Laboratories that meter and dose liquids ask us for a pump whose liquid path can be thrown away or sterilised apart from the machine. We need a mains-powered benchtop peristaltic pump with one channel.

1. Flow from 0.01 ml/min to 1.3 l/min, in either direction.
2. It takes standard pump tubing with 1.6 mm wall, bores 0.8 to 7.9 mm, outside 4.0 to 11.1 mm. Only the tube's bore may touch the liquid.
3. The user lays the tube in without threading a free end and without tools. No hand force for opening, loading or closing exceeds 30 N, and the head stays open or closed when let go.
4. The pump must not drag the tube through, and liquid must not run back when it stops.
5. The pump head comes off and goes back by hand for cleaning. Liquid from a split tube must run out, not into the drive. Outside surfaces are wiped with 70% ethanol.
6. Tube size and flow are set on the pump. Starting must work with wet gloves.
7. Connections: 100 to 240 V through an IEC 60320 C13 cord; a 15-pin D-sub socket for external start, direction and speed; a 9-pin D-sub socket for serial control.
8. At most 180 mm wide, 210 mm high and 370 mm deep without cords, and 5.5 kg. One person carries it in one hand.
9. Continuous running at 0 to 40 °C, protection IP31, safety to IEC 61010-1.
10. 2,000 a year, in the upper middle of the market: cost matters, but the pump must look and feel like a durable instrument.

We are an instrument maker. Tools must pay for themselves at this volume, so large ones are out, and assembly is by hand at benches with ordinary tools.

## Design

**From flow to rotor**

The flow range spans five decades, but the tubes share the work. The largest bore has 49 mm² and the smallest 0.5 mm², so the drive needs a little over three decades of speed.

I start with the rotor. With two rollers the track would have to wrap more than 180 degrees for one roller always to seal, and at its ends a 20 mm lift would open at most √(25.6² + 20²) − 23 = 9.5 mm, too little for the largest tube. Four rollers of 16 mm on a 15 mm radius leave 5.2 mm between neighbours, where a large tube has little room to refill. Three leave 10 mm and need 120 degrees of track. I draw 130; with rounded ends about 126 remain. One roller therefore always closes the tube, and no valve is needed.

The tube should be squeezed to 0.8 of its two walls, 2.6 mm, so the track radius is 15 + 8 + 2.6 = 25.6 mm. The largest tube flattens to about π × 7.9 / 2 + 3.2 = 15.6 mm wide; rollers 17.5 mm long keep 16.5 mm between their chamfers.

The largest tube lies on a radius of about 20 mm, so a turn holds at most 126 mm × 49 mm² = 6.2 ml. The stretches that the rollers flatten take some of that, and I estimate 4.3 ml delivered. At 350 rpm that is 1.5 l/min. The smallest tube gives at most 0.075 ml a turn, so 0.1 rpm brings it under 0.01 ml/min.

**A motor for 0.1 and 350 rpm**

A brushed gearmotor would need an encoder and a fine speed loop to creep at 0.1 rpm. A stepper just takes its steps further apart. I estimate a torque peak of 1.3 N m as a roller enters the tube, and 0.5 N m over a turn, or 18 W at 350 rpm. A 57 mm frame motor, 82 mm long, holds 2.4 N m at 4 A, so 2.1 N m at the driver's 3.5 A. I expect 1.8 N m at full speed, enough without gears. A bought 24 V, 75 W supply feeds it.

The head must come off, so the rotor cannot be fixed to the motor shaft. An acetal insert slides in a slot of the steel coupler one way and on the rotor's tang the other, and takes up the offset between motor and head. A lip in the bracket keeps the insert in when the head is away. The bracket is an aluminium die casting: it centres the motor behind the front wall, passes through the wall and centres the head on a 23.7 mm spigot. Two knurled M4 screws hold the head. To line up the tang, the user turns the rotor with a finger while the head is open; a slot in the shaft's front end, under a plug, also takes a screwdriver.

**Opening the head and keeping the squeeze**

A hinged track is the obvious choice, but the tube leaves at both flanks, and a hinge at one flank opens almost nothing there. I lift the whole pressure block instead. A lever turns a camshaft in the block; on it sits an eccentric disc with a 10 mm throw, trapped between a floor and a steel shoe in the head's back. Half a turn lifts the block 20 mm, less the disc's 0.6 mm of play, and leaves 22 mm over a roller.

At each end the lever goes 2 degrees past dead centre onto a stop, so the tube's reaction keeps it closed and the block's weight keeps it open. A pip on a moulded leaf adds a detent. I allow 120 N from the tube. Even if all of it acted at the full 10 mm, the grip, 58.5 mm out, would need 120 × 10 / 58.5 = 21 N, and about 6 N more at a friction coefficient of 0.15.

The squeeze depends on a chain of moulded pieces, so I don't trust it to the mould. Head back, front and block are PPS-GF40, which stands ethanol. The track, the flanks of the block's guide ribs and the camshaft bore are milled in one set-up; so are the bearing seat and guide slots in the back. An M6 screw above the shoe then sets the gap between 2.0 and 2.9 mm at the works.

At each side a sprung slider with an inverted V holds the tube in a V-notch. Its spring gives 0.61 N/mm: 2.7 N at rest and 9.7 N when a thumb lifts it by 11.5 mm.

**A case without a large tool**

A moulded housing of this size needs just the large tool that the volume won't pay for. I use 1.5 mm stainless 304: one strip bent into front, panel, roof and rear, with two side walls welded on and brushed. The case's only press tool is for the small handle pocket, whose hollow runs on under the roof so that the fingers can hook in.

The length follows from what stands in line: 23.5 mm of bracket, 82 of motor, 3 of air, 99 of supply, and 42.5 for the mains inlet and its leads, 250 mm in all. The panel slopes at 34 degrees and carries a 4.3 inch touch display. Wet gloves and touch glass don't go together, so four real keys sit beside it under a closed polyester film. Air enters through 2 mm slots under the motor, and an 80 mm fan blows it out at the rear.

**How the rest is made**

Shafts, rollers, pins, coupler and knobs are turned from 303 bar. The rotor plates are laser-cut and reamed in a jig. Grip, retainers and thumb pads are ABS mouldings; the eccentric is glass-filled PBT, which slides on steel. Small two-plate moulds suffice for these. Labels and nameplate are die-cut film. Motor, supply, display, fan, inlet, sockets, bearings and standard screws are bought.

**Order of assembly**

Bearings go into the rollers, and these between the plates on the shaft. The block gets its springs, retainers, lever and face. Rotor and block go onto the head's back, then slides, eccentric, shoe and gap screw; front and rear cover follow, and the gap is set. The welded case takes display, boards, sockets, inlet, fan and drive. The supply is wired on the loose chassis plate, with leads long enough to plug in while the plate lies beside the case. Last, the head goes on.

**Check against the brief**

1. Flow: about 0.007 ml/min to 1.5 l/min by my estimate; to be tested, with the motor's torque at speed. The direction key reverses it.
2. Tubing: the notches take 4.0 to 11.1 mm, and only the bore is wetted; met. The block's edge presses tubes over 8.7 mm oval, the largest to about four fifths of its bore, which costs some suction.
3. Loading: no free end and no tools; met. The retainers need 9.7 N; the lever, up to 27 N by the sum above, is to be tested. With the head open I count on only 11.4 mm free under the retainers for an 11.1 mm tube, so loading needs a trial. Dead centre holds both positions, but my estimates of the detent's own hold range from under 0.5 to 3 N; it must be measured.
4. Sealing: 126 degrees of track against 120; met by geometry. Guide play opens the gap by about 0.1 mm under load, which the setting must allow for. Tube creep is to be tested.
5. Head removal: two screws of about 13.5 turns each, by hand; met, if slow. Notches in the bottom let a leak out, and the bracket is bedded in sealant; the rotor's rear bearing is still an open 6800, so a sealed one of the same size must replace it, and whether any liquid then gets past it to the drive is to be tested. The ABS pieces must be tested with ethanol.
6. Controls: set on the display, started by a key; use with wet gloves is to be tested.
7. Connections: C14 inlet and both D-sub sockets; met, with a bought supply rated for 100 to 240 V.
8. Size: 160 wide, 183 high, 332 deep from knobs to fan mounts; met. Mass 4.7 kg, so 46 N at the handle; met. How level it hangs there is to be tested.
9. Heat in continuous running, IP31 and electrical safety are to be tested. The slots are 2 mm wide, and the case has its own earth stud. Safety from moving parts is missed: nothing stops the rotor when the lever is opened, the rollers can crush a finger, and there is only a warning label. Before release the pump needs an interlock that cuts the motor's current whenever the block is up or the head is off, and closing the head must not restart it. I would try a magnet in the eccentric, which makes half a turn as the head opens, and a sensor behind the front wall: one pair then minds both lever and head, and the wall needs no hole. Still to be worked out are the magnet's strength across some 15 mm, how far the lever may turn before the sensor trips, and a socket and circuit on the main board that cut the current without the controller's program and in spite of any single fault. The model lacks this interlock.
10. No large moulds, and bench assembly; met. The price, and whether the small moulds, the bracket's casting die and the handle's press tool pay for themselves, are not costed; quotes for pieces and tools must settle both before any tool is ordered. Whether the pump looks and feels durable is for users to judge on a prototype.

design.py (build123d, millimetres) builds the pieces and their assembly, and ends with product, the parts list, where each made piece names the folder of its shop programs. Part 1 of 2:

FILE: design.py
"""Benchtop peristaltic pump: a stepper drive in a stainless case, and a quick-load head with three rollers."""
from math import asin, atan2, cos, degrees, radians, sin, tan

from build123d import *


# Case
SHEET, BEND_R, ROUND_R, FLANGE = 1.5, 1.5, 6.5, 20
LENGTH, WIDTH, UNDER = 250, 160, 9.5
EAVE, RIDGE, TAIL = (0, 123.5), (90, 184), (LENGTH, 146)
INSIDE = WIDTH / 2 - SHEET
AXIS_Z = 59.5
SCREW_Y, FOOT_X, CHASSIS_X = 66, (28.5, 221.5), (73, 184.5)
FEET = [(x, s * SCREW_Y) for x in FOOT_X for s in (-1, 1)]
CHASSIS_SCREWS = [(x, s * SCREW_Y) for x in CHASSIS_X for s in (-1, 1)]
CHASSIS = (242, 150)
VENT, VENT_PITCH = 2, 4.5  # narrow enough for IP31
PANEL_AT, OVERLAY, SCREEN, FILM = 53.5, (142, 81), (95, 54), 0.5
WINDOW = (101, 62)  # the overlay seals onto the glass all round
KEY_X, KEY_Y, KEY_D, KEY_TRAVEL = 62, 12, 12, 0.25
SKIN, PILLOW = 0.3, (10.5, 0.5)  # the overlay's film, and the top and height of a key embossed in it
KEYS = [(s * KEY_X, t * KEY_Y) for s in (1, -1) for t in (1, -1)]
KEY_BOARD, KEY_HOLES = (16, 58), [(0, 24), (0, -24)]
KEY_POSTS = [(s * KEY_X, y) for s in (1, -1) for _, y in KEY_HOLES]
DISPLAY_POSTS, DISPLAY_PLUG = [(s * 48, t * 37.5) for s in (1, -1) for t in (1, -1)], (-30, 20)
POST, PCB = 8, 1.6
GRASP_AT, GRASP = 54, (88, 40)
POCKET_AT, POCKET, POCKET_DEPTH, POCKET_R, POCKET_RIM, POCKET_T = 44, (88, 56), 20, 10, 10, 0.8  # its front runs on under the roof
INLET_AT, INLET_CUT, INLET_MOUTH, ROCKER_AT = (-47, 55.5), (27.5, 47.5), -13.5, (0, 14, 2)  # IEC 60320 C14
FAN_AT, FAN_PITCH, FAN_DEPTH, FAN_BORE = (16, 69.5), 71.5, 15, 76
FAN_PINS = [(FAN_AT[0] + s * FAN_PITCH / 2, FAN_AT[1] + t * FAN_PITCH / 2) for s in (-1, 1) for t in (-1, 1)]
SUB_Z, SUB_HIGH, CAP_ON = 121, 6, 4.5
SUB_15, SUB_9 = (-45, 25.2, 33.3), (-5, 16.9, 25)  # place, shell and jack screw pitch to IEC 60807 (D-sub)
SUB_CUT = (3.6, 11.4)  # a cut-out is so much wider than its socket's shell, and so high: the plug's shell passes the wall
JACKS = [(y + s * pitch / 2, SUB_Z) for y, _, pitch in (SUB_15, SUB_9) for s in (-1, 1)]
PORT_SCREWS, EARTH_AT = [(-71, 114.5), (29, 114.5)], (-71, 38)  # places across the rear wall
PORT_BOARD, PORT_AT = (110, 30), (-21, 125)
MAIN_BOARD, MAIN_AT, MAIN_POST = (110, 80), (160, 95), 8
MAIN_HOLES = [(s * (MAIN_BOARD[0] / 2 - 5), t * (MAIN_BOARD[1] / 2 - 5)) for s in (-1, 1) for t in (-1, 1)]
TIE_MOUNTS = [Plane((SHEET, -10, 106), (0, 1, 0), (1, 0, 0)), Plane((70, INSIDE, 108), (1, 0, 0), (0, -1, 0)), Plane((160, -INSIDE, 70), (1, 0, 0), (0, 1, 0)),
              Plane((150, INSIDE, 42), (1, 0, 0), (0, -1, 0)), Plane((198, -49.5, UNDER), (-1, 0, 0), (0, 0, 1)), Plane((219, 40, UNDER), (0, 1, 0), (0, 0, 1))]  # the last two on the chassis
SUPPLY_AT, SUPPLY, SUPPLY_HOLES = (158, 10), (99, 97, 30), [(s * 37, t * 31) for s in (-1, 1) for t in (-1, 1)]
SUPPLY_SCREWS = [(SUPPLY_AT[0] + x, SUPPLY_AT[1] + y) for x, y in SUPPLY_HOLES]

# Mains switch: in each pole a sprung plunger sits in the eye of a contact blade, and throws it over dead centre
TILT, POLES, TRUNNION, STEM = 9, [(0, -3.5), (0, 3.5)], (1.2, 15), (4.6, 7.5)
PLUNGER, NECK, BALL_D, REACH = (3, 7), (1, 1.6), 2.4, 10  # REACH: from the rocker's pivot to the middle of the plunger's ball, at rest
CLICK_D, CLICK_WIRE, CLICK_L, CLICK_FREE = 2.2, 0.3, 8, 9.5  # the plunger's spring
CRADLE, CONTACT_AT, CONTACT_R, CONTACT_W, CHAMBER = 4, (4, 3), 0.6, 3, (13, 3.4)  # the blade's eye and contact, from its knife edge
TIP = degrees(asin(REACH * sin(radians(TILT)) / CRADLE))  # the blade's tilt to either side
FULCRUM = REACH * cos(radians(TILT)) + CRADLE * cos(radians(TIP))

# Nets at the plugs, from pin 1 on
MOTOR_PINS, DISPLAY_PINS, KEY_PINS = "A+ A- B+ B-", "+5V TX0 RX0 GND", "+5V KEY1 KEY2 GND"
KEYPAD_PINS, PORT_PINS = "+5V START PRIME GND +5V DIRECTION MODE GND", "+12V GND RUN TURN SPEED RX1 TX1 SEND RX2 TX2"

# Head: x across, y up from the rotor's axis, z forward from the case
DRAFT, WALL, PLAY = 0.5, 2.6, 0.2
STOCK, RUNNING, GLIDE = 0.3, 0.05, 0.1  # left on moulded faces that are milled; play of milled faces; of the block before and behind the back's wall
HALF, BOTTOM, TOP, SHOULDER, CROWN, BEVEL = 44, -33, 77.5, 56, (28, 74.5), 6
SEAT, REAR_SEAM, SEAM, FIN, SLOT, FACE_SEAM, FACE, BROW, NOSE = 5.5, 12.5, 24, 31, 40.5, 42, 48, 48.5, 60  # steps along z
BACK_WALL = SEAM - 3
GABLE, GABLE_Y = 31, 0.4
# V-notches for pump tubing of 4.0 to 11.1 outside; the block's rounded edge presses sizes over 8.7 oval, the largest to four fifths of its bore
TUBE_Z, NOTCH_Y, EAR_Y = 33.3, -10, -13.3
DRAINS, DRAIN = [(10, BOTTOM), (-10, BOTTOM)], (6, 3)  # let a split tube's liquid out
MOUNTS = [(31, -10), (-31, -10)]
TIES, COVER_SCREWS = [(20, -22), (-20, -22)], [(29.5, 5), (-29.5, 5), (22, 62)]
PILOT, BOSS = 2.6, 7  # for screws that form their thread
ROLLER_D, ROLLER_L, ROLLER_BORE, ROLLER_R, PLATE_D, PLATE_T, PIN_D, LEAD_IN = 16, 17.5, 9, 15, 41, 3, 4, 0.3
PRESS, K5, N7 = 0.03, 0.005, 0.01  # interference of pressed steel parts, and of a bearing's turning ring on its shaft or in its seat
G5, H7 = 0.005, 0.01  # play of the ring that stands still under the load
SQUEEZED = 2.6  # 0.8 of two tube walls of 1.6; the play of guides and journals adds 0.1 under load
TRACK_R, WRAP = ROLLER_R + ROLLER_D / 2 + SQUEEZED, 130  # one roller always seals; 4.3 ml a turn with a bore of 7.9
ROLLER_Z = SEAM + 0.5
PLATES = (SEAM - PLATE_T, ROLLER_Z + ROLLER_L + 0.5)
PIN_L = PLATES[1] + PLATE_T - PLATES[0]
SHAFT_D, SHAFT_SEAT, SHAFT_WAIST, TANG, TANG_Z, SHAFT_END, DRIVER_SLOT = 10, 12, 13.4, 4, (5, 13), 57, (1.5, 2.5)
BEARING, SMALL_BEARING = (10, 19, 5), (5, 11, 5)  # 6800 and 685
BEARING_SEAT, SHOULDERS = BEARING[1] + H7, (PLATES[0] - 0.5, PLATES[1] + PLATE_T + 0.5)
CAM_Y, THROW, CAM_D, CAM_Z, CAM_BORE, HUB, CAM_FLATS = 42.5, 10, 33, (13.8, 20.8), 8, 10, 5.5
JOURNAL = CAM_BORE - RUNNING
CAMSHAFT_Z, HUB_Z, CAM_THREAD = (CAM_Z[0] + 2, FACE - 1.5), (FIN + 0.1, FACE_SEAM - 0.1), (7.5, 10)
LEVER_D, LEVER_Z, LEVER_ENDS, STOP_Y, OVER = 6, 35.7, (-4, 60), 38, 2  # OVER: degrees past dead centre at each stop
PIP, PIP_R, PIP_Z = (24, 44.1), 1.5, 39.5  # at each stop the lever lies behind a pip, which it has pushed aside by 0.7
LEAF, LEAF_ROOT, LEAF_SLIT = (5, 1.8), 59.5, 1.2  # the moulded leaf that carries a pip: width and thickness
GRIP_AT, GRIP_L, GRIP_ROOT, GRIP_TIP = 50, 17, (15, 18), (7.5, 15)
GAP_Z, SETTING = 17.5, (0.6, 0.3)  # the gap screw sets the block so much lower or higher
SHOE, SHOE_LEDGE = (47, 8), 2  # steel between the eccentric and the gap screw
RIB_X, RIB_Y, RIB_W, RIB_SLOT = 40, (2, 33), 3, 3.6  # the outer flanks of two ribs guide the block sideways
GUIDE_X, GUIDE_Y, SLIDE = 29.5, (19, 30), (21, 10)  # two slides hold it to the back
GUIDES = [(s * GUIDE_X, y) for s in (1, -1) for y in GUIDE_Y]
CHANNEL, BLADE_X, BLADE_W, BLADE_T, LIFT = (34.2, HALF - WALL), 41.05, 13.6, 2.4, 11.5  # the largest tube lifts a retainer by 10
SPRING_X, SPRING_Y, SPRING_D, SPRING_WIRE = 36.5, (10, STOP_Y - 2.5), 4, 0.5
PAD, PAD_Y, PAD_SINK, TONGUE, TONGUE_Y = (8.8, 19.2), 14.3, 0.5, (6, 3), 8.5
KNOB_D, KNOB_L, KNOB_SLOT = 10, 10.5, (1.5, 2)
MOUNT_D, MOUNT_L, MOUNT_THREADS, MOUNT_TURNS = 4, 64, (12, 7), 13.5
KNOB_SEAT, KNOB_THREAD, KNOB_DRILL = 5, (6.2, 7.4), 3.3
LABEL, LABEL_R, LABEL_T, LABEL_AT = 13.5, 0.5, 0.2, (-8.3, 20.8)
RATING, RATING_Y = (44, 24, 3), 46
MOTOR_Z, MOTOR_L, MOTOR_PITCH, MOTOR_PILOT, MOTOR_THREAD = -23.5, 82, 47.14, 38.2, 10  # NEMA 23
MOTOR_HOLES = [(s * MOTOR_PITCH / 2, t * MOTOR_PITCH / 2) for s in (-1, 1) for t in (-1, 1)]
CUP_D, SPIGOT, LUG, BRACKET_T = 44, 24, 9, 3
COUPLER_D, COUPLER_Z, COUPLER_BORE, COUPLER_SLOT, SET_Z = 16, (-16, 2), 8, (TANG, 4), -10
INSERT_Z, INSERT_COLLAR, COLLAR_ROOM = (2.2, 4.6, 11.5), 19.5, 5.2  # the insert's collar and its end, and where the bracket stops the collar
TANG_POCKET, FLARE = (12, TANG + RUNNING, 0.7), (0.6, 1)  # the tang slides along its pocket, whose closed ends tie the two flanks together

UP, DOWN = (Align.CENTER, Align.CENTER, Align.MIN), (Align.CENTER, Align.CENTER, Align.MAX)
CUT = Mode.SUBTRACT


def slope(start, end, along):
    """The outside of a sloping face of the case: y runs from start toward end, x toward the lever's side."""
    way = Vector(end[0] - start[0], 0, end[1] - start[1]).normalized()
    return Plane(Vector(start[0], 0, start[1]) + way * along, (0, -1, 0), (-way.Z, 0, way.X))


HEAD = Plane((0, 0, AXIS_Z), (0, -1, 0), (-1, 0, 0))
PANEL, ROOF = slope(EAVE, RIDGE, PANEL_AT), slope(RIDGE, TAIL, GRASP_AT)
REAR = Plane((LENGTH, 0, 0), (0, 1, 0), (1, 0, 0))
FAR_WALL = Plane((MAIN_AT[0], INSIDE, MAIN_AT[1]), (1, 0, 0), (0, -1, 0))


def ahead(z):
    return Plane.XY.offset(z)


def behind(z):
    return Plane((0, 0, z), (-1, 0, 0), (0, 0, -1))


def pins(spots, d, root, tip, mode=Mode.ADD, draft=DRAFT):
    """Round bosses or holes along z, d across at the root and narrower by the draft toward the tip."""
    high = abs(tip - root)
    with Locations(*[Location((x, y, root), (0 if tip > root else 180, 0, 0)) for x, y in spots]):
        if draft:
            Cone(d / 2, d / 2 - high * tan(radians(draft)), high, align=UP, mode=mode)
        else:
            Cylinder(d / 2, high, align=UP, mode=mode)


def holes(spots, d, start, end):
    pins(spots, d, start, end, CUT, 0)


def turned(*profile):
    """A round piece from its (radius, z) corners."""
    with BuildPart() as piece:
        with BuildSketch(Plane.XZ):
            Polygon(*profile, align=None)
        revolve(axis=Axis.Z)
    return piece.part


CENTRE = [(0, 0)]


# ---- Case

def case_profile(inset=0):
    with BuildSketch() as profile:
        Polygon((0, UNDER), (LENGTH, UNDER), TAIL, RIDGE, EAVE, align=None)
        fillet(profile.vertices().sort_by(Axis.Y)[2:], ROUND_R + SHEET)
        fillet(profile.vertices().group_by(Axis.Y)[0], BEND_R + SHEET)
        if inset:
            offset(amount=-inset)
    return profile.sketch


def mitred(gap):
    """What the bottom flange of a side wall covers, widened by the gap at its mitres."""
    bend = BEND_R + SHEET
    with BuildSketch() as flange:
        Polygon((bend - gap, -WIDTH / 2), (bend - gap, bend - WIDTH / 2), (FLANGE - gap, FLANGE - WIDTH / 2), (LENGTH - FLANGE + gap, FLANGE - WIDTH / 2),
                (LENGTH - bend + gap, bend - WIDTH / 2), (LENGTH - bend + gap, -WIDTH / 2), align=None)
    return flange.sketch


def d_shape(wide, high):
    with BuildSketch() as shape:
        Trapezoid(wide + 1, high, 80, rotation=180)
        fillet(shape.vertices(), high / 4)
    return shape.sketch


def make_shell():
    """Front wall, panel, roof and rear wall, bent from one strip."""
    bend = BEND_R + SHEET
    with BuildPart() as shell:
        with BuildSketch(Plane.XZ):
            add(case_profile())
            add(case_profile(SHEET), mode=CUT)
        extrude(amount=INSIDE, both=True)
        with BuildSketch(ahead(UNDER)):
            add(mitred(0.3))
            with Locations((LENGTH / 2, -WIDTH / 2)):
                Rectangle(LENGTH, 2 * (bend + 0.3))
            mirror(about=Plane.XZ)
            with Locations((LENGTH / 2, 0)):
                Rectangle(LENGTH - 2 * FLANGE, WIDTH)
        extrude(amount=bend, mode=CUT)
        with BuildSketch(HEAD):
            Circle(CUP_D / 2 + 0.5)
            for x, y in MOUNTS:
                SlotCenterPoint((x / 2, y / 2), (x, y), LUG + 1)
            with Locations(*MOTOR_HOLES):
                Circle(2.25)
        with BuildSketch(PANEL):
            RectangleRounded(*OVERLAY, 2)
        with BuildSketch(ROOF):
            RectangleRounded(*GRASP, 1)  # its edges are rounded by hand as the case is brushed
        with BuildSketch(REAR):
            with Locations(INLET_AT):
                RectangleRounded(*INLET_CUT, 1)
            with Locations(*FAN_PINS, *PORT_SCREWS, EARTH_AT):
                Circle(2.15)
            with Locations(*JACKS):
                Circle(1.55)
            for y, wide, _ in (SUB_15, SUB_9):
                with Locations((y, SUB_Z)):
                    add(d_shape(wide + SUB_CUT[0], SUB_CUT[1]))
            for row in range(-7, 8):
                with Locations((FAN_AT[0], FAN_AT[1] + row * VENT_PITCH)):
                    SlotOverall(round((FAN_BORE**2 - (2 * row * VENT_PITCH) ** 2) ** 0.5), VENT)
        extrude(amount=-SHEET, mode=CUT)
    return shell.part


def make_near_side():
    # welded onto the shell's edge; the seam is drawn square and not dressed round
    bend = BEND_R + SHEET
    with BuildPart() as side:
        with BuildSketch(Plane.YZ):
            with Locations((-WIDTH / 2, UNDER)):
                RectangleRounded(WIDTH, 2 * RIDGE[1], bend, align=(Align.MIN, Align.MIN))
            offset(amount=-SHEET, mode=CUT)
        extrude(amount=LENGTH)
        with BuildSketch(Plane.XZ.offset(INSIDE)):
            add(case_profile())
            with Locations((0, UNDER)):
                Rectangle(2 * LENGTH, 2 * bend, mode=CUT)
        wall = extrude(amount=SHEET, mode=Mode.PRIVATE)
        extrude(Pos(0, 0, UNDER) * mitred(0), bend, mode=Mode.INTERSECT)
        add(wall)
        holes(FEET + CHASSIS_SCREWS, 5.4, UNDER, UNDER + SHEET)
    return side.part


def make_far_side():
    return make_near_side().mirror(Plane.XZ)


def make_chassis():
    with BuildPart() as chassis:
        with BuildSketch():
            with Locations((LENGTH / 2, 0)):
                RectangleRounded(*CHASSIS, 4)
            with Locations(*FEET, *CHASSIS_SCREWS):
                Circle(2.25, mode=CUT)
            with Locations(*SUPPLY_SCREWS):
                Circle(1.7, mode=CUT)
            with Locations((60, 0)), GridLocations(VENT_PITCH, 50, 14, 2):  # air comes in under the motor
                SlotOverall(42, VENT, rotation=90, mode=CUT)
        extrude(amount=SHEET)
    return chassis.part


def make_display_plate():
    with BuildPart() as plate:
        with BuildSketch():
            RectangleRounded(OVERLAY[0] + 12, OVERLAY[1] + 12, 3)
            RectangleRounded(*WINDOW, 1, mode=CUT)
            with Locations(*KEYS):
                Circle(KEY_D / 2, mode=CUT)
            with Locations(*KEY_POSTS, *DISPLAY_POSTS):
                Circle(2.1, mode=CUT)
        extrude(amount=SHEET)
    return plate.part


def make_overlay():
    """A closed film over plate and switches, with four embossed keys."""
    top, high = PILLOW
    with BuildPart() as overlay:
        with BuildSketch():
            RectangleRounded(OVERLAY[0] - 1, OVERLAY[1] - 1, 2)
            RectangleRounded(*SCREEN, 1, mode=CUT)
        extrude(amount=SKIN)
        for z, mode in ((SKIN, Mode.ADD), (0, CUT)):
            with Locations(*[(x, y, z) for x, y in KEYS]):
                Cone(top / 2 + high, top / 2, high, align=UP, mode=mode)
    return overlay.part


def pocket_form(grow):
    """The handle's hollow with a slab over its rim: the punch as it is, the die's room when grown by the sheet."""
    with BuildPart() as form:
        with BuildSketch(ahead(-POCKET_DEPTH - grow)):
            RectangleRounded(POCKET[0] + 2 * grow, POCKET[1] + 2 * grow, POCKET_R + grow)
        extrude(amount=POCKET_DEPTH)
        fillet(form.edges().group_by(Axis.Z)[0], 4 + grow)
        rim = form.edges().group_by(Axis.Z)[-1]
        with Locations((0, 0, -grow)):
            Box(POCKET[0] + 80, POCKET[1] + 80, 20, align=UP)
        fillet([e for e in form.edges() if any((e.center() - r.center()).length < 0.01 for r in rim)], 4 - grow)
    return form.part


def make_handle():
    with BuildPart() as handle:
        add(pocket_form(POCKET_T))
        add(pocket_form(0), mode=CUT)
        with BuildSketch():
            RectangleRounded(POCKET[0] + 2 * POCKET_RIM, POCKET[1] + 2 * POCKET_RIM, POCKET_R + POCKET_RIM)
        extrude(amount=-2 * POCKET_DEPTH, mode=Mode.INTERSECT)
    return handle.part


def bare_board(size, spots, d):
    with BuildPart() as board:
        Box(*size, PCB, align=UP)
        holes(spots, d, 0, PCB)
    return board.part


PORT_HOLES = [(y - PORT_AT[0], z - PORT_AT[1]) for y, z in PORT_SCREWS]


def make_main_board():
    return bare_board(MAIN_BOARD, MAIN_HOLES, 3.2)


def make_port_board():
    return bare_board(PORT_BOARD, PORT_HOLES, 4.3)


def make_key_board():
    return bare_board(KEY_BOARD, KEY_HOLES, 3.2)


# ---- Drive

def make_bracket(as_cast=False):
    """Die casting: its nose carries the head through the front wall, its back centres the motor."""
    back = -SHEET - BRACKET_T
    with BuildPart() as bracket:
        with BuildSketch(behind(-SHEET)):
            RectangleRounded(80, 58, 5)
        extrude(amount=BRACKET_T, taper=1.5)
        with BuildSketch(ahead(-SHEET)):
            Circle(CUP_D / 2)
            for x, y in MOUNTS:
                SlotCenterPoint((x / 2, y / 2), (x, y), 4)
        extrude(amount=SEAT + SHEET, taper=1.5)
        pins(MOUNTS, LUG, -SHEET, SEAT, draft=1.5)
        pins(CENTRE, SPIGOT - 0.3, SEAT, SEAT + 3, draft=1.5)
        pins(CENTRE, CUP_D + 1, back, MOTOR_Z, draft=1.5)
        pins(MOTOR_HOLES, LUG + 0.5, back, MOTOR_Z, draft=1.5)
        pins(CENTRE, MOTOR_PILOT + 0.1, MOTOR_Z, SEAT - BRACKET_T, CUT, 2)
        pins(CENTRE, INSERT_COLLAR + 1.8, SEAT - BRACKET_T, COLLAR_ROOM, CUT, 3)  # keeps the insert in while the head is off
        pins(CENTRE, COUPLER_D + 2, SEAT + 3, INSERT_Z[1], CUT, 3)
        if as_cast:
            for spots, root, lead in ((MOUNTS, SEAT, -7), (MOTOR_HOLES, -SHEET, -8), (MOTOR_HOLES, MOTOR_Z, 8)):
                pins(spots, 3.2, root, root + lead, CUT, 2.5)
        else:
            holes(MOUNTS, 4, back, SEAT)
            holes(MOTOR_HOLES, 3.3, MOTOR_Z, -SHEET)
            holes(MOTOR_HOLES, 4, MOTOR_Z, MOTOR_Z + MOTOR_THREAD)
            holes(MOTOR_HOLES, 4, -SHEET, -SHEET - MOTOR_THREAD)
    return bracket.part


def make_coupler():
    start, end = COUPLER_Z
    with BuildPart() as coupler:
        pins(CENTRE, COUPLER_D, start, end, draft=0)
        chamfer(coupler.edges().filter_by(GeomType.CIRCLE), 0.5)
        holes(CENTRE, COUPLER_BORE, start, end)
        with Locations((0, 0, end)):
            Box(COUPLER_SLOT[0], COUPLER_D, COUPLER_SLOT[1], align=DOWN, mode=CUT)
        with Locations(Location((0, 0, SET_Z), (-90, 0, 0))):
            Cylinder(2, COUPLER_D, align=UP, mode=CUT)
    return coupler.part


def make_insert():
    """Slides in the coupler's slot one way and on the rotor's tang the other, and so takes up the offset between motor and head."""
    start, floor, end = INSERT_Z
    with BuildPart() as insert:
        pins(CENTRE, INSERT_COLLAR, start, floor)
        pins(CENTRE, COUPLER_D, floor, end)
        with BuildSketch(behind(start)):
            Circle(COUPLER_D / 2)
            Rectangle(COUPLER_SLOT[0] - RUNNING, COUPLER_D, mode=Mode.INTERSECT)
        extrude(amount=COUPLER_SLOT[1])
        with BuildSketch(behind(end)):
            RectangleRounded(*TANG_POCKET)
        extrude(amount=end - floor, mode=CUT)
        mouth = insert.faces().sort_by(Axis.Z)[-1]
        chamfer(mouth.inner_wires().edges(), *FLARE, reference=mouth)  # its flared mouth finds the tang
        with BuildSketch(behind(end)), GridLocations(0, 10.5, 1, 2):
            SlotOverall(5, 1.6)
        extrude(amount=end - floor - 1, taper=DRAFT, mode=CUT)
    return insert.part


# ---- Head

def head_outline(inset=0):
    with BuildSketch() as outline:
        with BuildLine():
            Polyline((-CROWN[0], CROWN[1]), (-HALF, SHOULDER), (-HALF, BOTTOM), (HALF, BOTTOM), (HALF, SHOULDER), CROWN)
            ThreePointArc(CROWN, (0, TOP), (-CROWN[0], CROWN[1]))
        make_face()
        fillet(outline.vertices().sort_by(Axis.Y)[2:], 11)
        fillet(outline.vertices().group_by(Axis.Y)[0], 20)
        if inset:
            offset(amount=-inset)
    return outline.sketch


def gable(rise):
    """All that lies under the ridge line where the front and the pressure block meet."""
    with BuildSketch() as under:
        foot, apex = GABLE_Y + rise - HALF * tan(radians(GABLE)), GABLE_Y + rise + HALF * tan(radians(GABLE))
        Polygon((-2 * HALF, foot), (-2 * HALF, 2 * BOTTOM), (2 * HALF, 2 * BOTTOM), (2 * HALF, foot), (0, apex), align=None)
        fillet(under.vertices().sort_by(Axis.Y)[-1], 15 + rise)
    return under.sketch


def make_rear_cover():
    lean = degrees(atan2(BEVEL, REAR_SEAM - SEAT))
    floor = SEAT + WALL
    with BuildPart() as cover:
        extrude(behind(REAR_SEAM) * head_outline(), REAR_SEAM - SEAT, taper=lean)
        extrude(behind(REAR_SEAM) * head_outline(3.3), REAR_SEAM - floor, taper=lean, mode=CUT)
        pins(CENTRE, SPIGOT + 4, floor, REAR_SEAM)
        pins(MOUNTS, LUG, floor, REAR_SEAM)
        pins(COVER_SCREWS, 10, floor, REAR_SEAM)
        pins([(s * THROW, CAM_ROOF + 1) for s in (-1, 1)], 3, floor, REAR_SEAM)  # keep the shoe in its slots
        pins(CENTRE, SPIGOT, SEAT, REAR_SEAM, CUT)
        pins(COVER_SCREWS, 6.2, SEAT, REAR_SEAM - 3.5, CUT)
        holes(COVER_SCREWS, 3.2, SEAT, REAR_SEAM)
        holes(MOUNTS, 4.5, SEAT, REAR_SEAM)
    return cover.part


CAM_FLOOR, CAM_ROOF = CAM_Y + THROW - CAM_D / 2 - SETTING[0], CAM_Y + THROW + CAM_D / 2
SIDEWAYS = Plane((0, 0, 0), (0, 0, 1), (-1, 0, 0))  # sketches of the head's side: x is the head's z


RIB_SLOT_X, RIB_SLOT_Y = RIB_X + RUNNING - RIB_SLOT / 2, (RIB_Y[0] - 0.8, RIB_Y[1] + 2 * THROW + 0.8)  # between the middles of its ends


def drains(z):
    """Notches in the lower wall, from the seam at z forward."""
    with BuildPart() as notches:
        with BuildSketch(ahead(z)), Locations(*DRAINS):
            Rectangle(DRAIN[0], 2 * WALL + 2)
        extrude(amount=DRAIN[1], taper=3)
    return notches.part


def make_back(gap_hole=6, stock=0):
    """Carries the rotor's rear bearing, the recess of the eccentric and the guide slots of the block."""
    over_shoe = CAM_ROOF + SHEET + SETTING[1]
    with BuildPart() as back:
        extrude(ahead(REAR_SEAM) * head_outline(), TUBE_Z - REAR_SEAM, taper=DRAFT)
        with BuildSketch(SIDEWAYS):  # two ears stay, the rear halves of the V-notches
            Polygon((SEAM, 2 * BOTTOM), (NOSE, 2 * BOTTOM), (NOSE, 2 * TOP), (SEAM, 2 * TOP), (SEAM, -1.8), (26.3, -2.4), (27, -4),
                    (TUBE_Z - 0.05, NOTCH_Y), (TUBE_Z - 0.05, EAR_Y + 0.1), (SEAM, EAR_Y - 0.1), align=None)
        extrude(amount=2 * HALF, both=True, mode=CUT)
        with BuildSketch(behind(TUBE_Z)):
            Rectangle(2 * CHANNEL[1], 2 * TOP)
        extrude(amount=TUBE_Z - SEAM, taper=DRAFT, mode=CUT)
        extrude(ahead(REAR_SEAM) * head_outline(WALL), BACK_WALL - REAR_SEAM, taper=DRAFT, mode=CUT)
        pins(CENTRE, PLATE_D + 1 + 2 * WALL, BACK_WALL, SHOULDERS[0] - WALL)
        pins(CENTRE, BEARING[1] + 2 * WALL, BACK_WALL, REAR_SEAM)
        pins(MOUNTS, LUG, BACK_WALL, REAR_SEAM)
        pins(TIES + COVER_SCREWS, BOSS, BACK_WALL, REAR_SEAM)
        with BuildSketch(behind(BACK_WALL)):
            with Locations(*[(s * (SHOE[0] / 2 - SHOE_LEDGE + WALL), CAM_ROOF + 0.3) for s in (-1, 1)]):  # slots for the shoe's ends
                Rectangle(2 * WALL, 8.6)
            with Locations((0, over_shoe)):
                Rectangle(SHOE[0] + 2 * PLAY, SHEET + sum(SETTING), align=(Align.CENTER, Align.MAX), mode=CUT)
                Rectangle(11, TOP - 1 - over_shoe, align=(Align.CENTER, Align.MIN))
            with Locations((0, CAM_FLOOR - WALL / 2)):
                Rectangle(3 * THROW, WALL)
            with Locations((0, PLATE_D / 2 + 2)):
                Rectangle(2, CAM_FLOOR - PLATE_D / 2 - 3, align=(Align.CENTER, Align.MIN))
        extrude(amount=BACK_WALL - REAR_SEAM, taper=DRAFT)
        pins(CENTRE, PLATE_D + 1, SEAM, SHOULDERS[0], CUT)
        holes(CENTRE, BEARING_SEAT - 2 * stock, SHOULDERS[0], SHOULDERS[0] - BEARING[2])
        holes(CENTRE, 16, REAR_SEAM, SEAM)
        pins(MOUNTS, 4.6, REAR_SEAM, SEAM, CUT)
        pins(TIES, PILOT, REAR_SEAM, SEAM, CUT)
        holes(TIES, LUG + 0.1, SEAM, SEAM - 1.5)
        pins(COVER_SCREWS, PILOT, REAR_SEAM, SEAM - 1.3, CUT)
        with BuildSketch(ahead(BACK_WALL)):
            travel = 2 * (THROW + SETTING[0])
            with Locations(*[(s * GUIDE_X, sum(GUIDE_Y) / 2 + THROW) for s in (-1, 1)]):
                SlotCenterToCenter(GUIDE_Y[1] - GUIDE_Y[0] + travel, BOSS + 0.6, rotation=90)
            with Locations(*[(s * RIB_SLOT_X, sum(RIB_SLOT_Y) / 2) for s in (-1, 1)]):
                SlotCenterToCenter(RIB_SLOT_Y[1] - RIB_SLOT_Y[0], RIB_SLOT - stock, rotation=90)
            with Locations((0, CAM_Y + THROW)):
                SlotCenterToCenter(travel, JOURNAL + 1, rotation=90)
        extrude(amount=SEAM - BACK_WALL, mode=CUT)
        with Locations(Location((0, TOP, GAP_Z), (-90, 0, 0))):
            CounterBoreHole(gap_hole / 2, 4, 1, TOP - CAM_ROOF)
        add(drains(REAR_SEAM), mode=CUT)
    return back.part


def front_form(inset, end):
    """The front's outer body, or with an inset the room inside it."""
    with BuildPart() as form:
        with BuildSketch(ahead(SEAM)):
            add(head_outline(0.1 + inset))
            add(gable(-0.2 - inset), mode=Mode.INTERSECT)
        extrude(amount=BROW - SEAM - inset / 4, taper=DRAFT)
        extrude(form.faces().sort_by(Axis.Z)[-1], end - BROW + inset / 4, taper=degrees(atan2(BEVEL, NOSE - BROW)))
    return form.part


def make_front(stock=0):
    inner = NOSE - WALL
    with BuildPart() as front:
        add(front_form(0, NOSE))
        add(front_form(2.4, inner), mode=CUT)
        with BuildSketch(SIDEWAYS):  # the front halves of the V-notches, and the way for the block
            Polygon((SEAM, EAR_Y - 0.2), (TUBE_Z + 0.05, EAR_Y), (TUBE_Z + 0.05, NOTCH_Y), (39.6, -4), (40.2, -2.4), (FACE_SEAM, -1.6), (FACE_SEAM + 0.3, 0),
                    (FACE_SEAM + 0.3, TOP), (SEAM, TOP), align=None)
        extrude(amount=2 * HALF, both=True, mode=CUT)
        with BuildSketch(ahead(FACE_SEAM)), Locations((0, -2)):  # room for the rotor's plate, and for the tube to pass under the retainers
            Rectangle(2 * CHANNEL[1] - 1, 2 * SHOULDER, align=(Align.CENTER, Align.MIN))
        extrude(amount=SHOULDERS[1] - FACE_SEAM, taper=DRAFT, mode=CUT)
        pins(CENTRE, BEARING[1] + 2 * WALL, inner, SHOULDERS[1])
        pins(MOUNTS, LUG + 0.5, inner, SEAM)
        pins(TIES, LUG + 0.55, inner + 1, SEAM - 1.5)
        holes(CENTRE, BEARING_SEAT - 2 * stock, SHOULDERS[1], SHOULDERS[1] + BEARING[2] + PLAY)
        pins(CENTRE, 16, NOSE, SHOULDERS[1], CUT)
        pins(MOUNTS, 5.1, SEAM, NOSE, CUT)
        pins(TIES, 6.5, NOSE, SEAM + 2, CUT)
        holes(TIES, 3.2, SEAM - 1.5, NOSE)
        add(drains(SEAM), mode=CUT)
    return front.part


def under_block(grow):
    """What lies under the block: the track, and the flares that lead the tube to the notches."""
    r, a = TRACK_R + grow, radians(WRAP / 2)
    end = (r * sin(a), r * cos(a))
    with BuildSketch() as under:
        with BuildLine():
            ThreePointArc((-end[0], end[1]), (0, r), end)
            flare = [(CHANNEL[0], 9 + grow), (CHANNEL[1] - 1, GABLE_Y), (2 * HALF, GABLE_Y), (2 * HALF, 2 * BOTTOM)]
            Polyline(end, *flare, *[(-x, y) for x, y in flare[::-1]], (-end[0], end[1]))
        make_face()
        fillet(under.vertices().sort_by(Axis.Y)[-2:], 4 - grow)
    return under.sketch


def pad_way(side):
    """The recess in which a thumb pad slides, and the window whose ends stop its tongue."""
    flank = Plane((side * (HALF - PAD_SINK), 0, TUBE_Z), (0, 0, -side), (side, 0, 0))
    with BuildPart() as way:
        with BuildSketch(flank), Locations((0, PAD_Y + LIFT / 2)):
            RectangleRounded(PAD[0] + 2 * PLAY, PAD[1] + LIFT + 3 * PLAY, 2 + PLAY)
        extrude(amount=30)
        with Locations(flank), Locations((0, TONGUE_Y + LIFT / 2)):
            Box(TONGUE[0] + 0.3, TONGUE[1] + LIFT, WALL - 0.2, align=DOWN)
    return way.part


BLOCK_REAR, BOSS_END = SEAM + GLIDE, BACK_WALL - GLIDE


def make_block(as_moulded=False):
    """The pressure block: track, guide ribs, retainer channels, and the rear fin beside the lever."""
    rear, floor = BLOCK_REAR, SPRING_Y[1]
    with BuildPart() as block:
        with BuildSketch(ahead(rear)) as outline:
            add(head_outline(0.1))
            add(under_block(-STOCK), mode=CUT)
            fillet([v for v in outline.vertices().group_by(Axis.Y)[0] if abs(v.X) > CHANNEL[1]], 0.8)
        extrude(amount=FACE_SEAM - rear, taper=DRAFT)
        with BuildSketch(behind(FACE_SEAM)):  # the lever's way; its floor is the stop at both ends
            with Locations((0, STOP_Y - 0.1)):
                Rectangle(3 * HALF, TOP, align=(Align.CENTER, Align.MIN))
        extrude(amount=FACE_SEAM - FIN, taper=DRAFT, mode=CUT)
        pins([(0, CAM_Y)], HUB + 1, FACE_SEAM, FIN, CUT)
        with BuildSketch(behind(FACE_SEAM)):
            inner, outer = CHANNEL  # the outer wall's edge slopes as the tube does
            Polygon((inner, floor), (inner, GABLE_Y - 1), (outer + 3, GABLE_Y - 1), (outer, GABLE_Y + 1.2), (outer, floor), align=None)
            mirror(about=Plane.YZ)
        extrude(amount=FACE_SEAM - TUBE_Z + BLADE_W / 2 + PLAY, taper=DRAFT, mode=CUT)
        with BuildSketch(behind(FACE_SEAM)):
            Rectangle(2 * CHANNEL[0] - 4, floor, align=(Align.CENTER, Align.MIN))
            add(under_block(3), mode=CUT)
            with Locations(*GUIDES):
                Circle(BOSS / 2 - 0.1, mode=CUT)
            with GridLocations(14, 0, 3, 1):
                Rectangle(2, 2 * TOP, mode=CUT)
        extrude(amount=FACE_SEAM - rear - WALL, taper=DRAFT, mode=CUT)
        with BuildSketch(ahead(rear)):
            add(head_outline(WALL))
            Rectangle(2 * HALF, 2 * STOP_Y, mode=CUT)
            with Locations((0, CAM_Y)):
                Circle(JOURNAL / 2 + WALL, mode=CUT)
            with GridLocations(40, 0, 2, 1):
                Rectangle(1.6, 2 * TOP, mode=CUT)
        extrude(amount=FIN - rear - WALL, taper=DRAFT, mode=CUT)
        with BuildSketch(behind(rear)), Locations(*[(s * (RIB_X + STOCK - RIB_W / 2), sum(RIB_Y) / 2) for s in (-1, 1)]):
            SlotOverall(RIB_Y[1] - RIB_Y[0], RIB_W, rotation=90)
        extrude(amount=rear - BACK_WALL, taper=DRAFT)
        pins(GUIDES, BOSS, rear, BOSS_END)
        pins(GUIDES, PILOT, BOSS_END, FIN - 1, CUT)
        pins(GUIDES, PILOT, FACE_SEAM, FIN + 2, CUT)
        holes([(0, CAM_Y)], CAM_BORE - STOCK * as_moulded, rear, FIN)
        add([pad_way(1), pad_way(-1)], mode=CUT)
        if not as_moulded:
            holes(CENTRE, 2 * TRACK_R, rear, FACE_SEAM)
            with Locations(*[(s * (RIB_X + 1), 0, rear) for s in (-1, 1)]):
                Box(2, 2 * STOP_Y, SEAM, align=DOWN, mode=CUT)
    return block.part


def face_outline(inset, rise, top):
    with BuildSketch() as outline:
        add(head_outline(inset))
        add(gable(rise), mode=CUT)
        Rectangle(2 * HALF, 2 * top, mode=Mode.INTERSECT)
    return outline.sketch


FACE_TOP, FACE_FLOOR, LEAF_TIP = 64.5, FACE_SEAM + 2.3, PIP[1] - 2


def make_block_face():
    """The block's front: the lip that keeps the tube on the rollers, the camshaft's front bearing, and the lever's two detents."""
    pips, leaf_l = [(s * PIP[0], PIP[1]) for s in (1, -1)], LEAF_ROOT - LEAF_TIP
    with BuildPart() as face:
        extrude(ahead(FACE_SEAM) * head_outline(0.25), FACE - FACE_SEAM, taper=45)
        extrude(behind(FACE) * gable(0.5), FACE - FACE_SEAM, taper=DRAFT, mode=CUT)
        with BuildSketch(SIDEWAYS):
            Polygon((FACE, FACE_TOP), (FACE, TOP), (FACE_SEAM + 0.1, TOP), align=None)
        extrude(amount=HALF, both=True, mode=CUT)
        with BuildSketch(SIDEWAYS):  # a hollow in the bevel keeps the wall even
            Polygon((FACE, FACE_TOP + 1), (FACE, FACE_TOP + 7), (FACE_FLOOR - 1, FACE_TOP + 7), (FACE_FLOOR, FACE_TOP + 1.2), align=None)
        extrude(amount=CROWN[0] - 2, both=True, mode=CUT)
        with BuildSketch(behind(FACE_SEAM)):
            add(head_outline(0.25))
            Rectangle(2 * HALF, 2 * STOP_Y + 0.2, mode=CUT)
            with Locations((0, CAM_Y)):
                Circle(HUB / 2 + 0.5, mode=CUT)
            with Locations(*[(s * sum(CHANNEL) / 2, 22) for s in (-1, 1)]):  # keys in the retainers' channels
                Rectangle(CHANNEL[1] - CHANNEL[0] - PLAY, 26)
        extrude(amount=FACE_SEAM - SLOT, taper=DRAFT)
        extrude(ahead(FACE) * face_outline(7.4, 2, FACE_TOP - 1), -FILM, mode=CUT)
        with BuildSketch(behind(FACE)):
            add(face_outline(9, 3.6, FACE_TOP - 2.5))
            with Locations((0, CAM_Y)):
                Circle(JOURNAL / 2 + WALL, mode=CUT)
            Rectangle(2, 2 * TOP, mode=CUT)
        extrude(amount=FACE - FACE_FLOOR, taper=DRAFT, mode=CUT)
        with Locations(*[(x, LEAF_ROOT, SLOT) for x, _ in pips]):
            hanging = (Align.CENTER, Align.MAX, Align.MIN)
            Box(LEAF[0] + 2 * LEAF_SLIT, leaf_l + LEAF_SLIT, FACE_FLOOR - SLOT, align=hanging, mode=CUT)
            Box(LEAF[0], leaf_l, LEAF[1], align=hanging)
        pins(pips, 2 * PIP_R, SLOT, PIP_Z, draft=0)
        with Locations(*[(x, y, PIP_Z) for x, y in pips]):
            Sphere(PIP_R, arc_size2=0, align=DOWN)
        holes([(0, CAM_Y)], CAM_BORE + 0.1, FACE_SEAM, FACE)
        holes(GUIDES, 3.2, FACE_SEAM, FACE)
    return face.part


def make_nameplate():
    with BuildPart() as plate:  # hides the screws of the block's face
        with BuildSketch() as outline:
            add(face_outline(7.7, 2.3, FACE_TOP - 1.3))
            fillet(outline.vertices().group_by(Axis.Y)[0], 1)
        extrude(amount=FILM)
    return plate.part


def make_label():
    with BuildPart() as label:
        with BuildSketch() as triangle:
            Triangle(a=LABEL, b=LABEL, c=LABEL)
            fillet(triangle.vertices(), LABEL_R)
        extrude(amount=LABEL_T)
    return label.part


def make_rating_label():
    with BuildPart() as label:
        with BuildSketch():
            RectangleRounded(*RATING)
        extrude(amount=LABEL_T)
    return label.part


def make_shoe():
    with BuildPart() as shoe:
        with BuildSketch():
            RectangleRounded(*SHOE, 1)
        extrude(amount=SHEET)
    return shoe.part


def make_slide():
    with BuildPart() as slide:
        with BuildSketch():
            SlotOverall(*SLIDE, rotation=90)
            with GridLocations(0, GUIDE_Y[1] - GUIDE_Y[0], 1, 2):
                Circle(1.6, mode=CUT)
        extrude(amount=SHEET)
    return slide.part


def make_retainer():
    """A blade with an inverted V, and a trough behind it for the spring; z = 0 is its outer face."""
    half, tip, apex, top = BLADE_W / 2, -8, -4.5, SPRING_Y[1] - LIFT - 0.5
    with BuildPart() as retainer:
        with BuildSketch(ahead(-BLADE_T)):  # short prongs with sloping backs: the largest tube passes under them when the head is open
            side = [(3.3, tip), (3.9, tip), (half, apex), (half, top)]
            Polygon((0, apex), *side, *[(-x, y) for x, y in side[::-1]], align=None)
        extrude(amount=BLADE_T, taper=DRAFT)
        with BuildSketch(Plane.YZ):  # leads the prongs in behind the notch
            Polygon((tip, 0), (tip, -1.2), (apex + 2, 0), align=None)
        extrude(amount=half, both=True, mode=CUT)
        with BuildSketch(behind(-BLADE_T)):
            with Locations((0, SPRING_Y[0] - 1.6)):
                Rectangle(SPRING_D + 3.6, top - SPRING_Y[0] + 1.2, align=(Align.CENTER, Align.MIN))
            with Locations((0, SPRING_Y[0])):
                Rectangle(SPRING_D + 0.4, top, align=(Align.CENTER, Align.MIN), mode=CUT)
        extrude(amount=4.1, taper=DRAFT)
        with Locations((0, TONGUE_Y)):
            Box(TONGUE[0] + 0.15, TONGUE[1] + 0.15, BLADE_T, align=DOWN, mode=CUT)
    return retainer.part


def make_thumb_pad():
    with BuildPart() as pad:
        with BuildSketch():
            RectangleRounded(*PAD, 2)
        extrude(amount=1.4, taper=5)
        with BuildSketch(Plane.YZ):
            ribs = [(-6 + k + dy, 1.6 + 0.28 * k + dz) for k in range(8) for dy, dz in ((0.15, 0.3), (0.65, 0.35), (0.85, 0.1))]
            Polygon((-6.2, 1.4), (6.6, 1.4), (2.3, 4), *ribs[::-1], align=None)
        extrude(amount=3, both=True)
        with Locations((0, TONGUE_Y - PAD_Y)):
            Box(*TONGUE, HALF - PAD_SINK - BLADE_X + BLADE_T, align=DOWN)
    return pad.part


def make_spring():
    with BuildPart() as spring:
        Cylinder(SPRING_D / 2, SPRING_Y[1] - SPRING_Y[0], align=UP)
        Hole(SPRING_D / 2 - SPRING_WIRE)
    return spring.part


def make_camshaft():
    start, end = CAMSHAFT_Z
    with BuildPart() as camshaft:
        pins(CENTRE, JOURNAL, start, end, draft=0)
        pins(CENTRE, HUB, *HUB_Z, draft=0)
        chamfer(camshaft.edges().filter_by(GeomType.CIRCLE).sort_by(Axis.Z)[-1], 0.4)
        with Locations(*[(s * (CAM_FLATS / 2 + 1), 0, start) for s in (-1, 1)]):
            Box(2, HUB, CAM_Z[1] - start, align=UP, mode=CUT)
        holes(CENTRE, 2.5, start, start + CAM_THREAD[1])
        holes(CENTRE, 3, start, start + CAM_THREAD[0])
        with Locations(Location((0, 0, LEVER_Z), (0, 90, 0))):
            Cylinder(LEVER_D / 2, 2 * HUB, mode=CUT)
    return camshaft.part


def make_eccentric():
    start, end = CAM_Z
    with BuildPart() as eccentric:
        pins([(0, THROW)], CAM_D, end, start)
        with BuildSketch(behind(end)):
            with Locations((0, THROW)):
                Circle(CAM_D / 2 - WALL)
                Rectangle(2 * CAM_D, 1.8, mode=CUT)
            SlotOverall(JOURNAL + 2 * WALL + 1, CAM_FLATS + 2 * WALL, rotation=90, mode=CUT)
            Rectangle(1.8, 2 * CAM_D, mode=CUT)
        extrude(amount=end - CAMSHAFT_Z[0], taper=DRAFT, mode=CUT)
        with BuildSketch(behind(end)):
            Circle(JOURNAL / 2 + 0.025)
            Rectangle(CAM_FLATS + 0.05, HUB, mode=Mode.INTERSECT)
        extrude(amount=end - CAMSHAFT_Z[0], mode=CUT)
        holes(CENTRE, 3.2, start, end)
    return eccentric.part


def make_lever():
    with BuildPart() as lever:
        pins(CENTRE, LEVER_D + PRESS, *LEVER_ENDS, draft=0)  # knurled at both ends
        chamfer(lever.edges().filter_by(GeomType.CIRCLE), 0.5)
    return lever.part


def make_grip():
    lean = (GRIP_ROOT[0] - GRIP_TIP[0]) / 2 / GRIP_L
    with BuildPart() as grip:
        with BuildSketch():
            RectangleRounded(*GRIP_ROOT[::-1], 0.8)
        with BuildSketch(ahead(GRIP_L)):
            RectangleRounded(*GRIP_TIP[::-1], 2.5)
        loft()
        fillet(grip.edges().group_by(Axis.Z)[-1], 0.8)
        for z, long in ((3.5, 11), (7.5, 9.5), (11.5, 8)):
            with BuildSketch(Plane.YZ) as ribs:
                y = GRIP_ROOT[0] / 2 - lean * z
                Polygon((y - 0.5, z - 1.6), (y + 0.35, z - 1.6), (y + 0.33, z), (y - 0.5, z + 0.3), align=None)
                mirror(about=Plane.YZ)
            extrude(amount=long / 2, both=True)
        holes(CENTRE, LEVER_D, 0, LEVER_ENDS[1] - GRIP_AT)
        pins(CENTRE, LEVER_D + 0.5, 0, 4, CUT, 3)
        pins(CENTRE, 4, 0, GRIP_L - 2, CUT, 1)
        for side in (-1, 1):
            with BuildSketch(), Locations((side * 5.9, 0)):
                Rectangle(2.6, GRIP_ROOT[0] - 4)
            with BuildSketch(ahead(GRIP_L - 3)), Locations((side * 5.4, 0)):
                Rectangle(1.2, GRIP_TIP[0] - 2.5)
            loft(mode=CUT)
    return grip.part


def make_rotor_shaft():
    with BuildPart() as shaft:
        pins(CENTRE, SHAFT_D + K5, TANG_Z[0], SHAFT_END, draft=0)
        chamfer(shaft.edges().filter_by(GeomType.CIRCLE), 0.5)
        pins(CENTRE, SHAFT_SEAT + PRESS, *SHOULDERS, draft=0)  # knurled under the plates
        pins(CENTRE, SHAFT_WAIST, SEAM, PLATES[1], draft=0)
        with Locations(*[(0, s * (TANG + SHAFT_D) / 2, TANG_Z[1]) for s in (-1, 1)]):
            Box(2 * SHAFT_D, SHAFT_D, TANG_Z[1], align=DOWN, mode=CUT)
        with Locations((0, 0, SHAFT_END)):  # takes a screwdriver, to line the tang up
            Box(2 * SHAFT_D, *DRIVER_SLOT, align=DOWN, mode=CUT)
    return shaft.part


ROLLERS = [(ROLLER_R * cos(radians(a)), ROLLER_R * sin(radians(a))) for a in (90, 210, 330)]


def make_rotor_plate():
    with BuildPart() as plate:
        Cylinder(PLATE_D / 2, PLATE_T, align=UP)
        with Locations((0, 0, PLATE_T)):
            CounterSinkHole(SHAFT_SEAT / 2, SHAFT_SEAT / 2 + LEAD_IN, counter_sink_angle=90)
        holes(ROLLERS, PIN_D, 0, PLATE_T)
    return plate.part


def make_roller():
    _, seat, deep = SMALL_BEARING
    with BuildPart() as roller:
        Cylinder(ROLLER_D / 2, ROLLER_L, align=UP)
        chamfer(roller.edges().filter_by(GeomType.CIRCLE), 0.5)
        Hole(ROLLER_BORE / 2)
        holes(CENTRE, seat - N7, 0, deep)
        holes(CENTRE, seat - N7, ROLLER_L, ROLLER_L - deep)
    return roller.part


PIN_COLLAR = (6.5, ROLLER_L - 2 * SMALL_BEARING[2] - PLAY)  # the roller floats on it


def make_roller_pin():
    with BuildPart() as pin:
        Cylinder((PIN_D + PRESS) / 2, PIN_L)
        chamfer(pin.edges().filter_by(GeomType.CIRCLE), LEAD_IN)
        Cylinder((SMALL_BEARING[0] - G5) / 2, PIN_L - 2 * PLATE_T)
        Cylinder(PIN_COLLAR[0] / 2, PIN_COLLAR[1])
    return pin.part


def make_shaft_plug():
    with BuildPart() as plug:
        pins(CENTRE, 16.4, 0, -5)
        pins(CENTRE, 12, -5, -1.5, CUT)
        pins(CENTRE, 4, 0, 4.4, draft=2)
        fillet(plug.edges().sort_by(Axis.Z)[-1], 1)
    return plug.part


def make_knob():
    with BuildPart() as knob:
        Cylinder(KNOB_D / 2, KNOB_L, align=UP)  # diamond knurl
        chamfer(knob.edges().filter_by(GeomType.CIRCLE), 0.5)
        holes(CENTRE, KNOB_DRILL, 0, KNOB_THREAD[1])
        holes(CENTRE, MOUNT_D, 0, KNOB_THREAD[0])
        with Locations((0, 0, KNOB_L)):
            Box(KNOB_D, *KNOB_SLOT, align=DOWN, mode=CUT)
    return knob.part


def make_mounting_screw():
    with BuildPart() as screw:
        pins(CENTRE, MOUNT_D, -MOUNT_L, KNOB_SEAT, draft=0)  # M4 at both ends
        chamfer(screw.edges().filter_by(GeomType.CIRCLE), 0.5)
    return screw.part

# ---- Bought parts

def make_pan_screw(d, length):
    head, high = {2.9: (5.5, 2.4), 3: (5.6, 2.4), 4: (8, 3.1)}[d]
    with BuildPart() as screw:
        Cylinder(head / 2, high, align=UP)
        fillet(screw.edges().sort_by(Axis.Z)[-1], 0.6 * high)
        Cylinder(d / 2, length, align=DOWN)
        with Locations((0, 0, high)), PolarLocations(0, 2, angular_range=180):
            Box(head / 2, d / 4, high / 2, align=DOWN, mode=CUT)
    return screw.part


def make_socket_screw(d, length, head=0):
    """With a head ISO 4762, without ISO 4026."""
    with BuildPart() as screw:
        Cylinder(d / 2, length, align=DOWN)
        if head:
            Cylinder(head / 2, d, align=UP)
        with BuildSketch(ahead(d if head else 0)):
            RegularPolygon(d * (0.375 if head else 0.25), 6, major_radius=False)
        extrude(amount=-d / 2, mode=CUT)
    return screw.part


NUT, WASHER, LOCK_WASHER, RING_TAG = 3.2, 0.5, 0.9, 0.8


def make_nut(flats=7, high=NUT, d=4):
    with BuildPart() as nut:
        with BuildSketch():
            RegularPolygon(flats / 2, 6, major_radius=False)
            Circle(d / 2, mode=CUT)
        extrude(amount=high)
    return nut.part


def make_ring(bore, outside, high):
    return turned((bore / 2, 0), (outside / 2, 0), (outside / 2, high), (bore / 2, high))


def make_clinch_nut():
    return turned((2, -0.9), (2.7, -0.9), (2.7, 0), (3.95, 0), (3.95, 2), (2, 2))


def make_foot():
    return turned((2.15, 0), (2.15, -2.8), (4.5, -2.8), (4.5, -8), (8, -8), (8.7, -7.2), (9.5, 0))


def make_fan_pin():
    return turned((0, -FAN_DEPTH - SHEET - 1.5), (3.5, -FAN_DEPTH - SHEET - 1.5), (3.5, -FAN_DEPTH - SHEET), (2.15, -FAN_DEPTH - SHEET), (2.15, 0), (2.8, 0),
                  (1.5, 3), (1.5, 9), (1.85, 9.3), (1.85, 11), (1.4, 11.5), (0, 11.5))


def make_motor():
    with BuildPart() as motor:
        Box(56.4, 56.4, MOTOR_L, align=DOWN)
        chamfer(motor.edges().filter_by(Axis.Z), 4)
        Cylinder(19.05, 1.6, align=UP)
        with BuildSketch(ahead(-5)), Locations(*[(1.2 * x, 1.2 * y) for x, y in MOTOR_HOLES]):
            RectangleRounded(19, 19, 4.7)
        extrude(amount=5 - MOTOR_L, mode=CUT)
        holes(MOTOR_HOLES, 5.1, 0, -5)
        holes(CENTRE, 8.2, 1.6, -4)
    return motor.part


def make_motor_shaft():
    with BuildPart() as shaft:
        pins(CENTRE, 8, -3.8, 21, draft=0)
        with Locations((0, 4, 21)):
            Box(8, 1, 15, align=DOWN, mode=CUT)
    return shaft.part


TERMINALS = [7.75 - SUPPLY[1] / 2 + 9.5 * k for k in range(5)]  # L, N, earth, minus, plus


def make_supply():
    with BuildPart() as supply:  # without the clear cover of its terminals
        long, wide, high = SUPPLY
        Box(long, wide, 1.5, align=UP)
        with Locations((-8.5, 0)):
            Box(long - 17, wide, high, align=UP)
            with Locations((0, 0, high)), GridLocations(8, 8, 8, 10):
                Cylinder(2.5, 2, mode=CUT)
        with Locations((40, TERMINALS[2])):
            Box(15, 49, 17, align=UP)
            with GridLocations(0, 9.5, 1, 6):
                Box(15, 1.5, 25, align=UP)
        pins([(37, s * 31) for s in (-1, 1)], 6, 0, 4, draft=0)
        holes(SUPPLY_HOLES, 3, 0, 3)
    return supply.part


def make_fan():
    with BuildPart() as fan:
        with BuildSketch():
            RectangleRounded(80, 80, 4)
            Circle(FAN_BORE / 2, mode=CUT)
            with GridLocations(FAN_PITCH, FAN_PITCH, 2, 2):
                Circle(2.15, mode=CUT)
        extrude(amount=FAN_DEPTH)
        Cylinder(16, 2.5, align=UP)
        with PolarLocations(0, 2, angular_range=180):
            Box(FAN_BORE + 1, 3, 2.5, align=UP)
        Cylinder(1.5, 8, align=UP)
    return fan.part


def make_fan_rotor():
    with BuildPart() as rotor:
        pins(CENTRE, 32, 2.8, FAN_DEPTH - 0.5, draft=0)
        with Locations((0, 0, FAN_DEPTH / 2 + 1)), PolarLocations(25, 7):
            Box(22, 16, 1, rotation=(35, 0, 0))
        holes(CENTRE, 3.1, 0, 8.2)
    return rotor.part


INLET_TABS = {"PE": (0, -11.5), "fused L": (7, -15.5), "inlet N": (-7, -15.5),
              **{tab: (x, ROCKER_AT[1] + y) for net, (_, y) in zip("LN", POLES) for tab, x in ((f"switch {net}", 4), (net, -4))}}


def make_inlet():
    ledge = Vector(CONTACT_AT).rotate(Axis.Z, -TIP).Y - CONTACT_R
    with BuildPart() as inlet:  # its pins, tabs, saddles and fixed contacts are drawn in one with the moulding
        with BuildSketch():
            RectangleRounded(31, 51.5, 2)
        extrude(amount=3)
        with BuildSketch():
            RectangleRounded(INLET_CUT[0] - 0.4, INLET_CUT[1] - 0.4, 2.3)
        extrude(amount=-24)
        with BuildSketch(ahead(3)), Locations((0, INLET_MOUTH)):
            Polygon((-12.3, -8.3), (12.3, -8.3), (12.3, 3.3), (7.3, 8.3), (-7.3, 8.3), (-12.3, 3.3), align=None)
        extrude(amount=-16.5, mode=CUT)
        for tab, long in (("fused L", 12.5), ("inlet N", 12.5), ("PE", 15.5)):  # earth makes first
            with Locations((*INLET_TABS[tab], -14)):
                Box(2, 4, long, align=UP)
        with Locations(*[(x, y, -24) for x, y in INLET_TABS.values()]):
            Box(0.8, 4.8, 16)
        with Locations((0, ROCKER_AT[1], 3)):
            Box(19.2, 13, 18, mode=CUT)
        with Locations(ROCKER_AT):
            Cylinder(TRUNNION[0] / 2 + RUNNING, TRUNNION[1] + PLAY, rotation=(90, 0, 0), mode=CUT)
        for x, y in POLES:  # a blade stands in the groove of its saddle, between the fixed contact at +x and a rest at -x
            with BuildSketch(Pos(ROCKER_AT) * Pos(x, y, -FULCRUM) * Rot(90, 0, 0)):
                side = [(0.8, ledge), (CHAMBER[0] / 2, ledge), (CHAMBER[0] / 2, FULCRUM)]
                Polygon((0, 0), *side, *[(-u, v) for u, v in side[::-1]], align=None)
            extrude(amount=CHAMBER[1] / 2, both=True, mode=CUT)
        with BuildSketch(Plane.XZ):  # snaps behind the wall
            edge = INLET_CUT[0] / 2
            Polygon((edge - 0.5, -SHEET - 0.1), (edge - 0.5, -SHEET - 7), (edge + 0.7, -SHEET - 0.1), align=None)
            mirror(about=Plane.YZ)
        extrude(amount=4, both=True)
        with BuildSketch(ahead(3)), Locations((0, 0.3)):  # the fuse drawer; its 5 x 20 fuse, T 1 A, is not drawn
            Rectangle(24, 8)
            Rectangle(23, 7, mode=CUT)
        extrude(amount=-1.5, mode=CUT)
    return inlet.part


def make_rocker():
    with BuildPart() as rocker:
        with BuildSketch(Plane.XZ):
            Polygon((-8.2, -3), (8.2, -3), (8.8, 3.2), (0, 1.8), (-8.8, 3.2), align=None)
        extrude(amount=6.3, both=True)
        Cylinder(TRUNNION[0] / 2, TRUNNION[1], rotation=(90, 0, 0))
        pins(POLES, STEM[0], 0, -STEM[1], draft=0)
        holes(POLES, PLUNGER[0] + GLIDE, 0, -STEM[1])
    return rocker.part
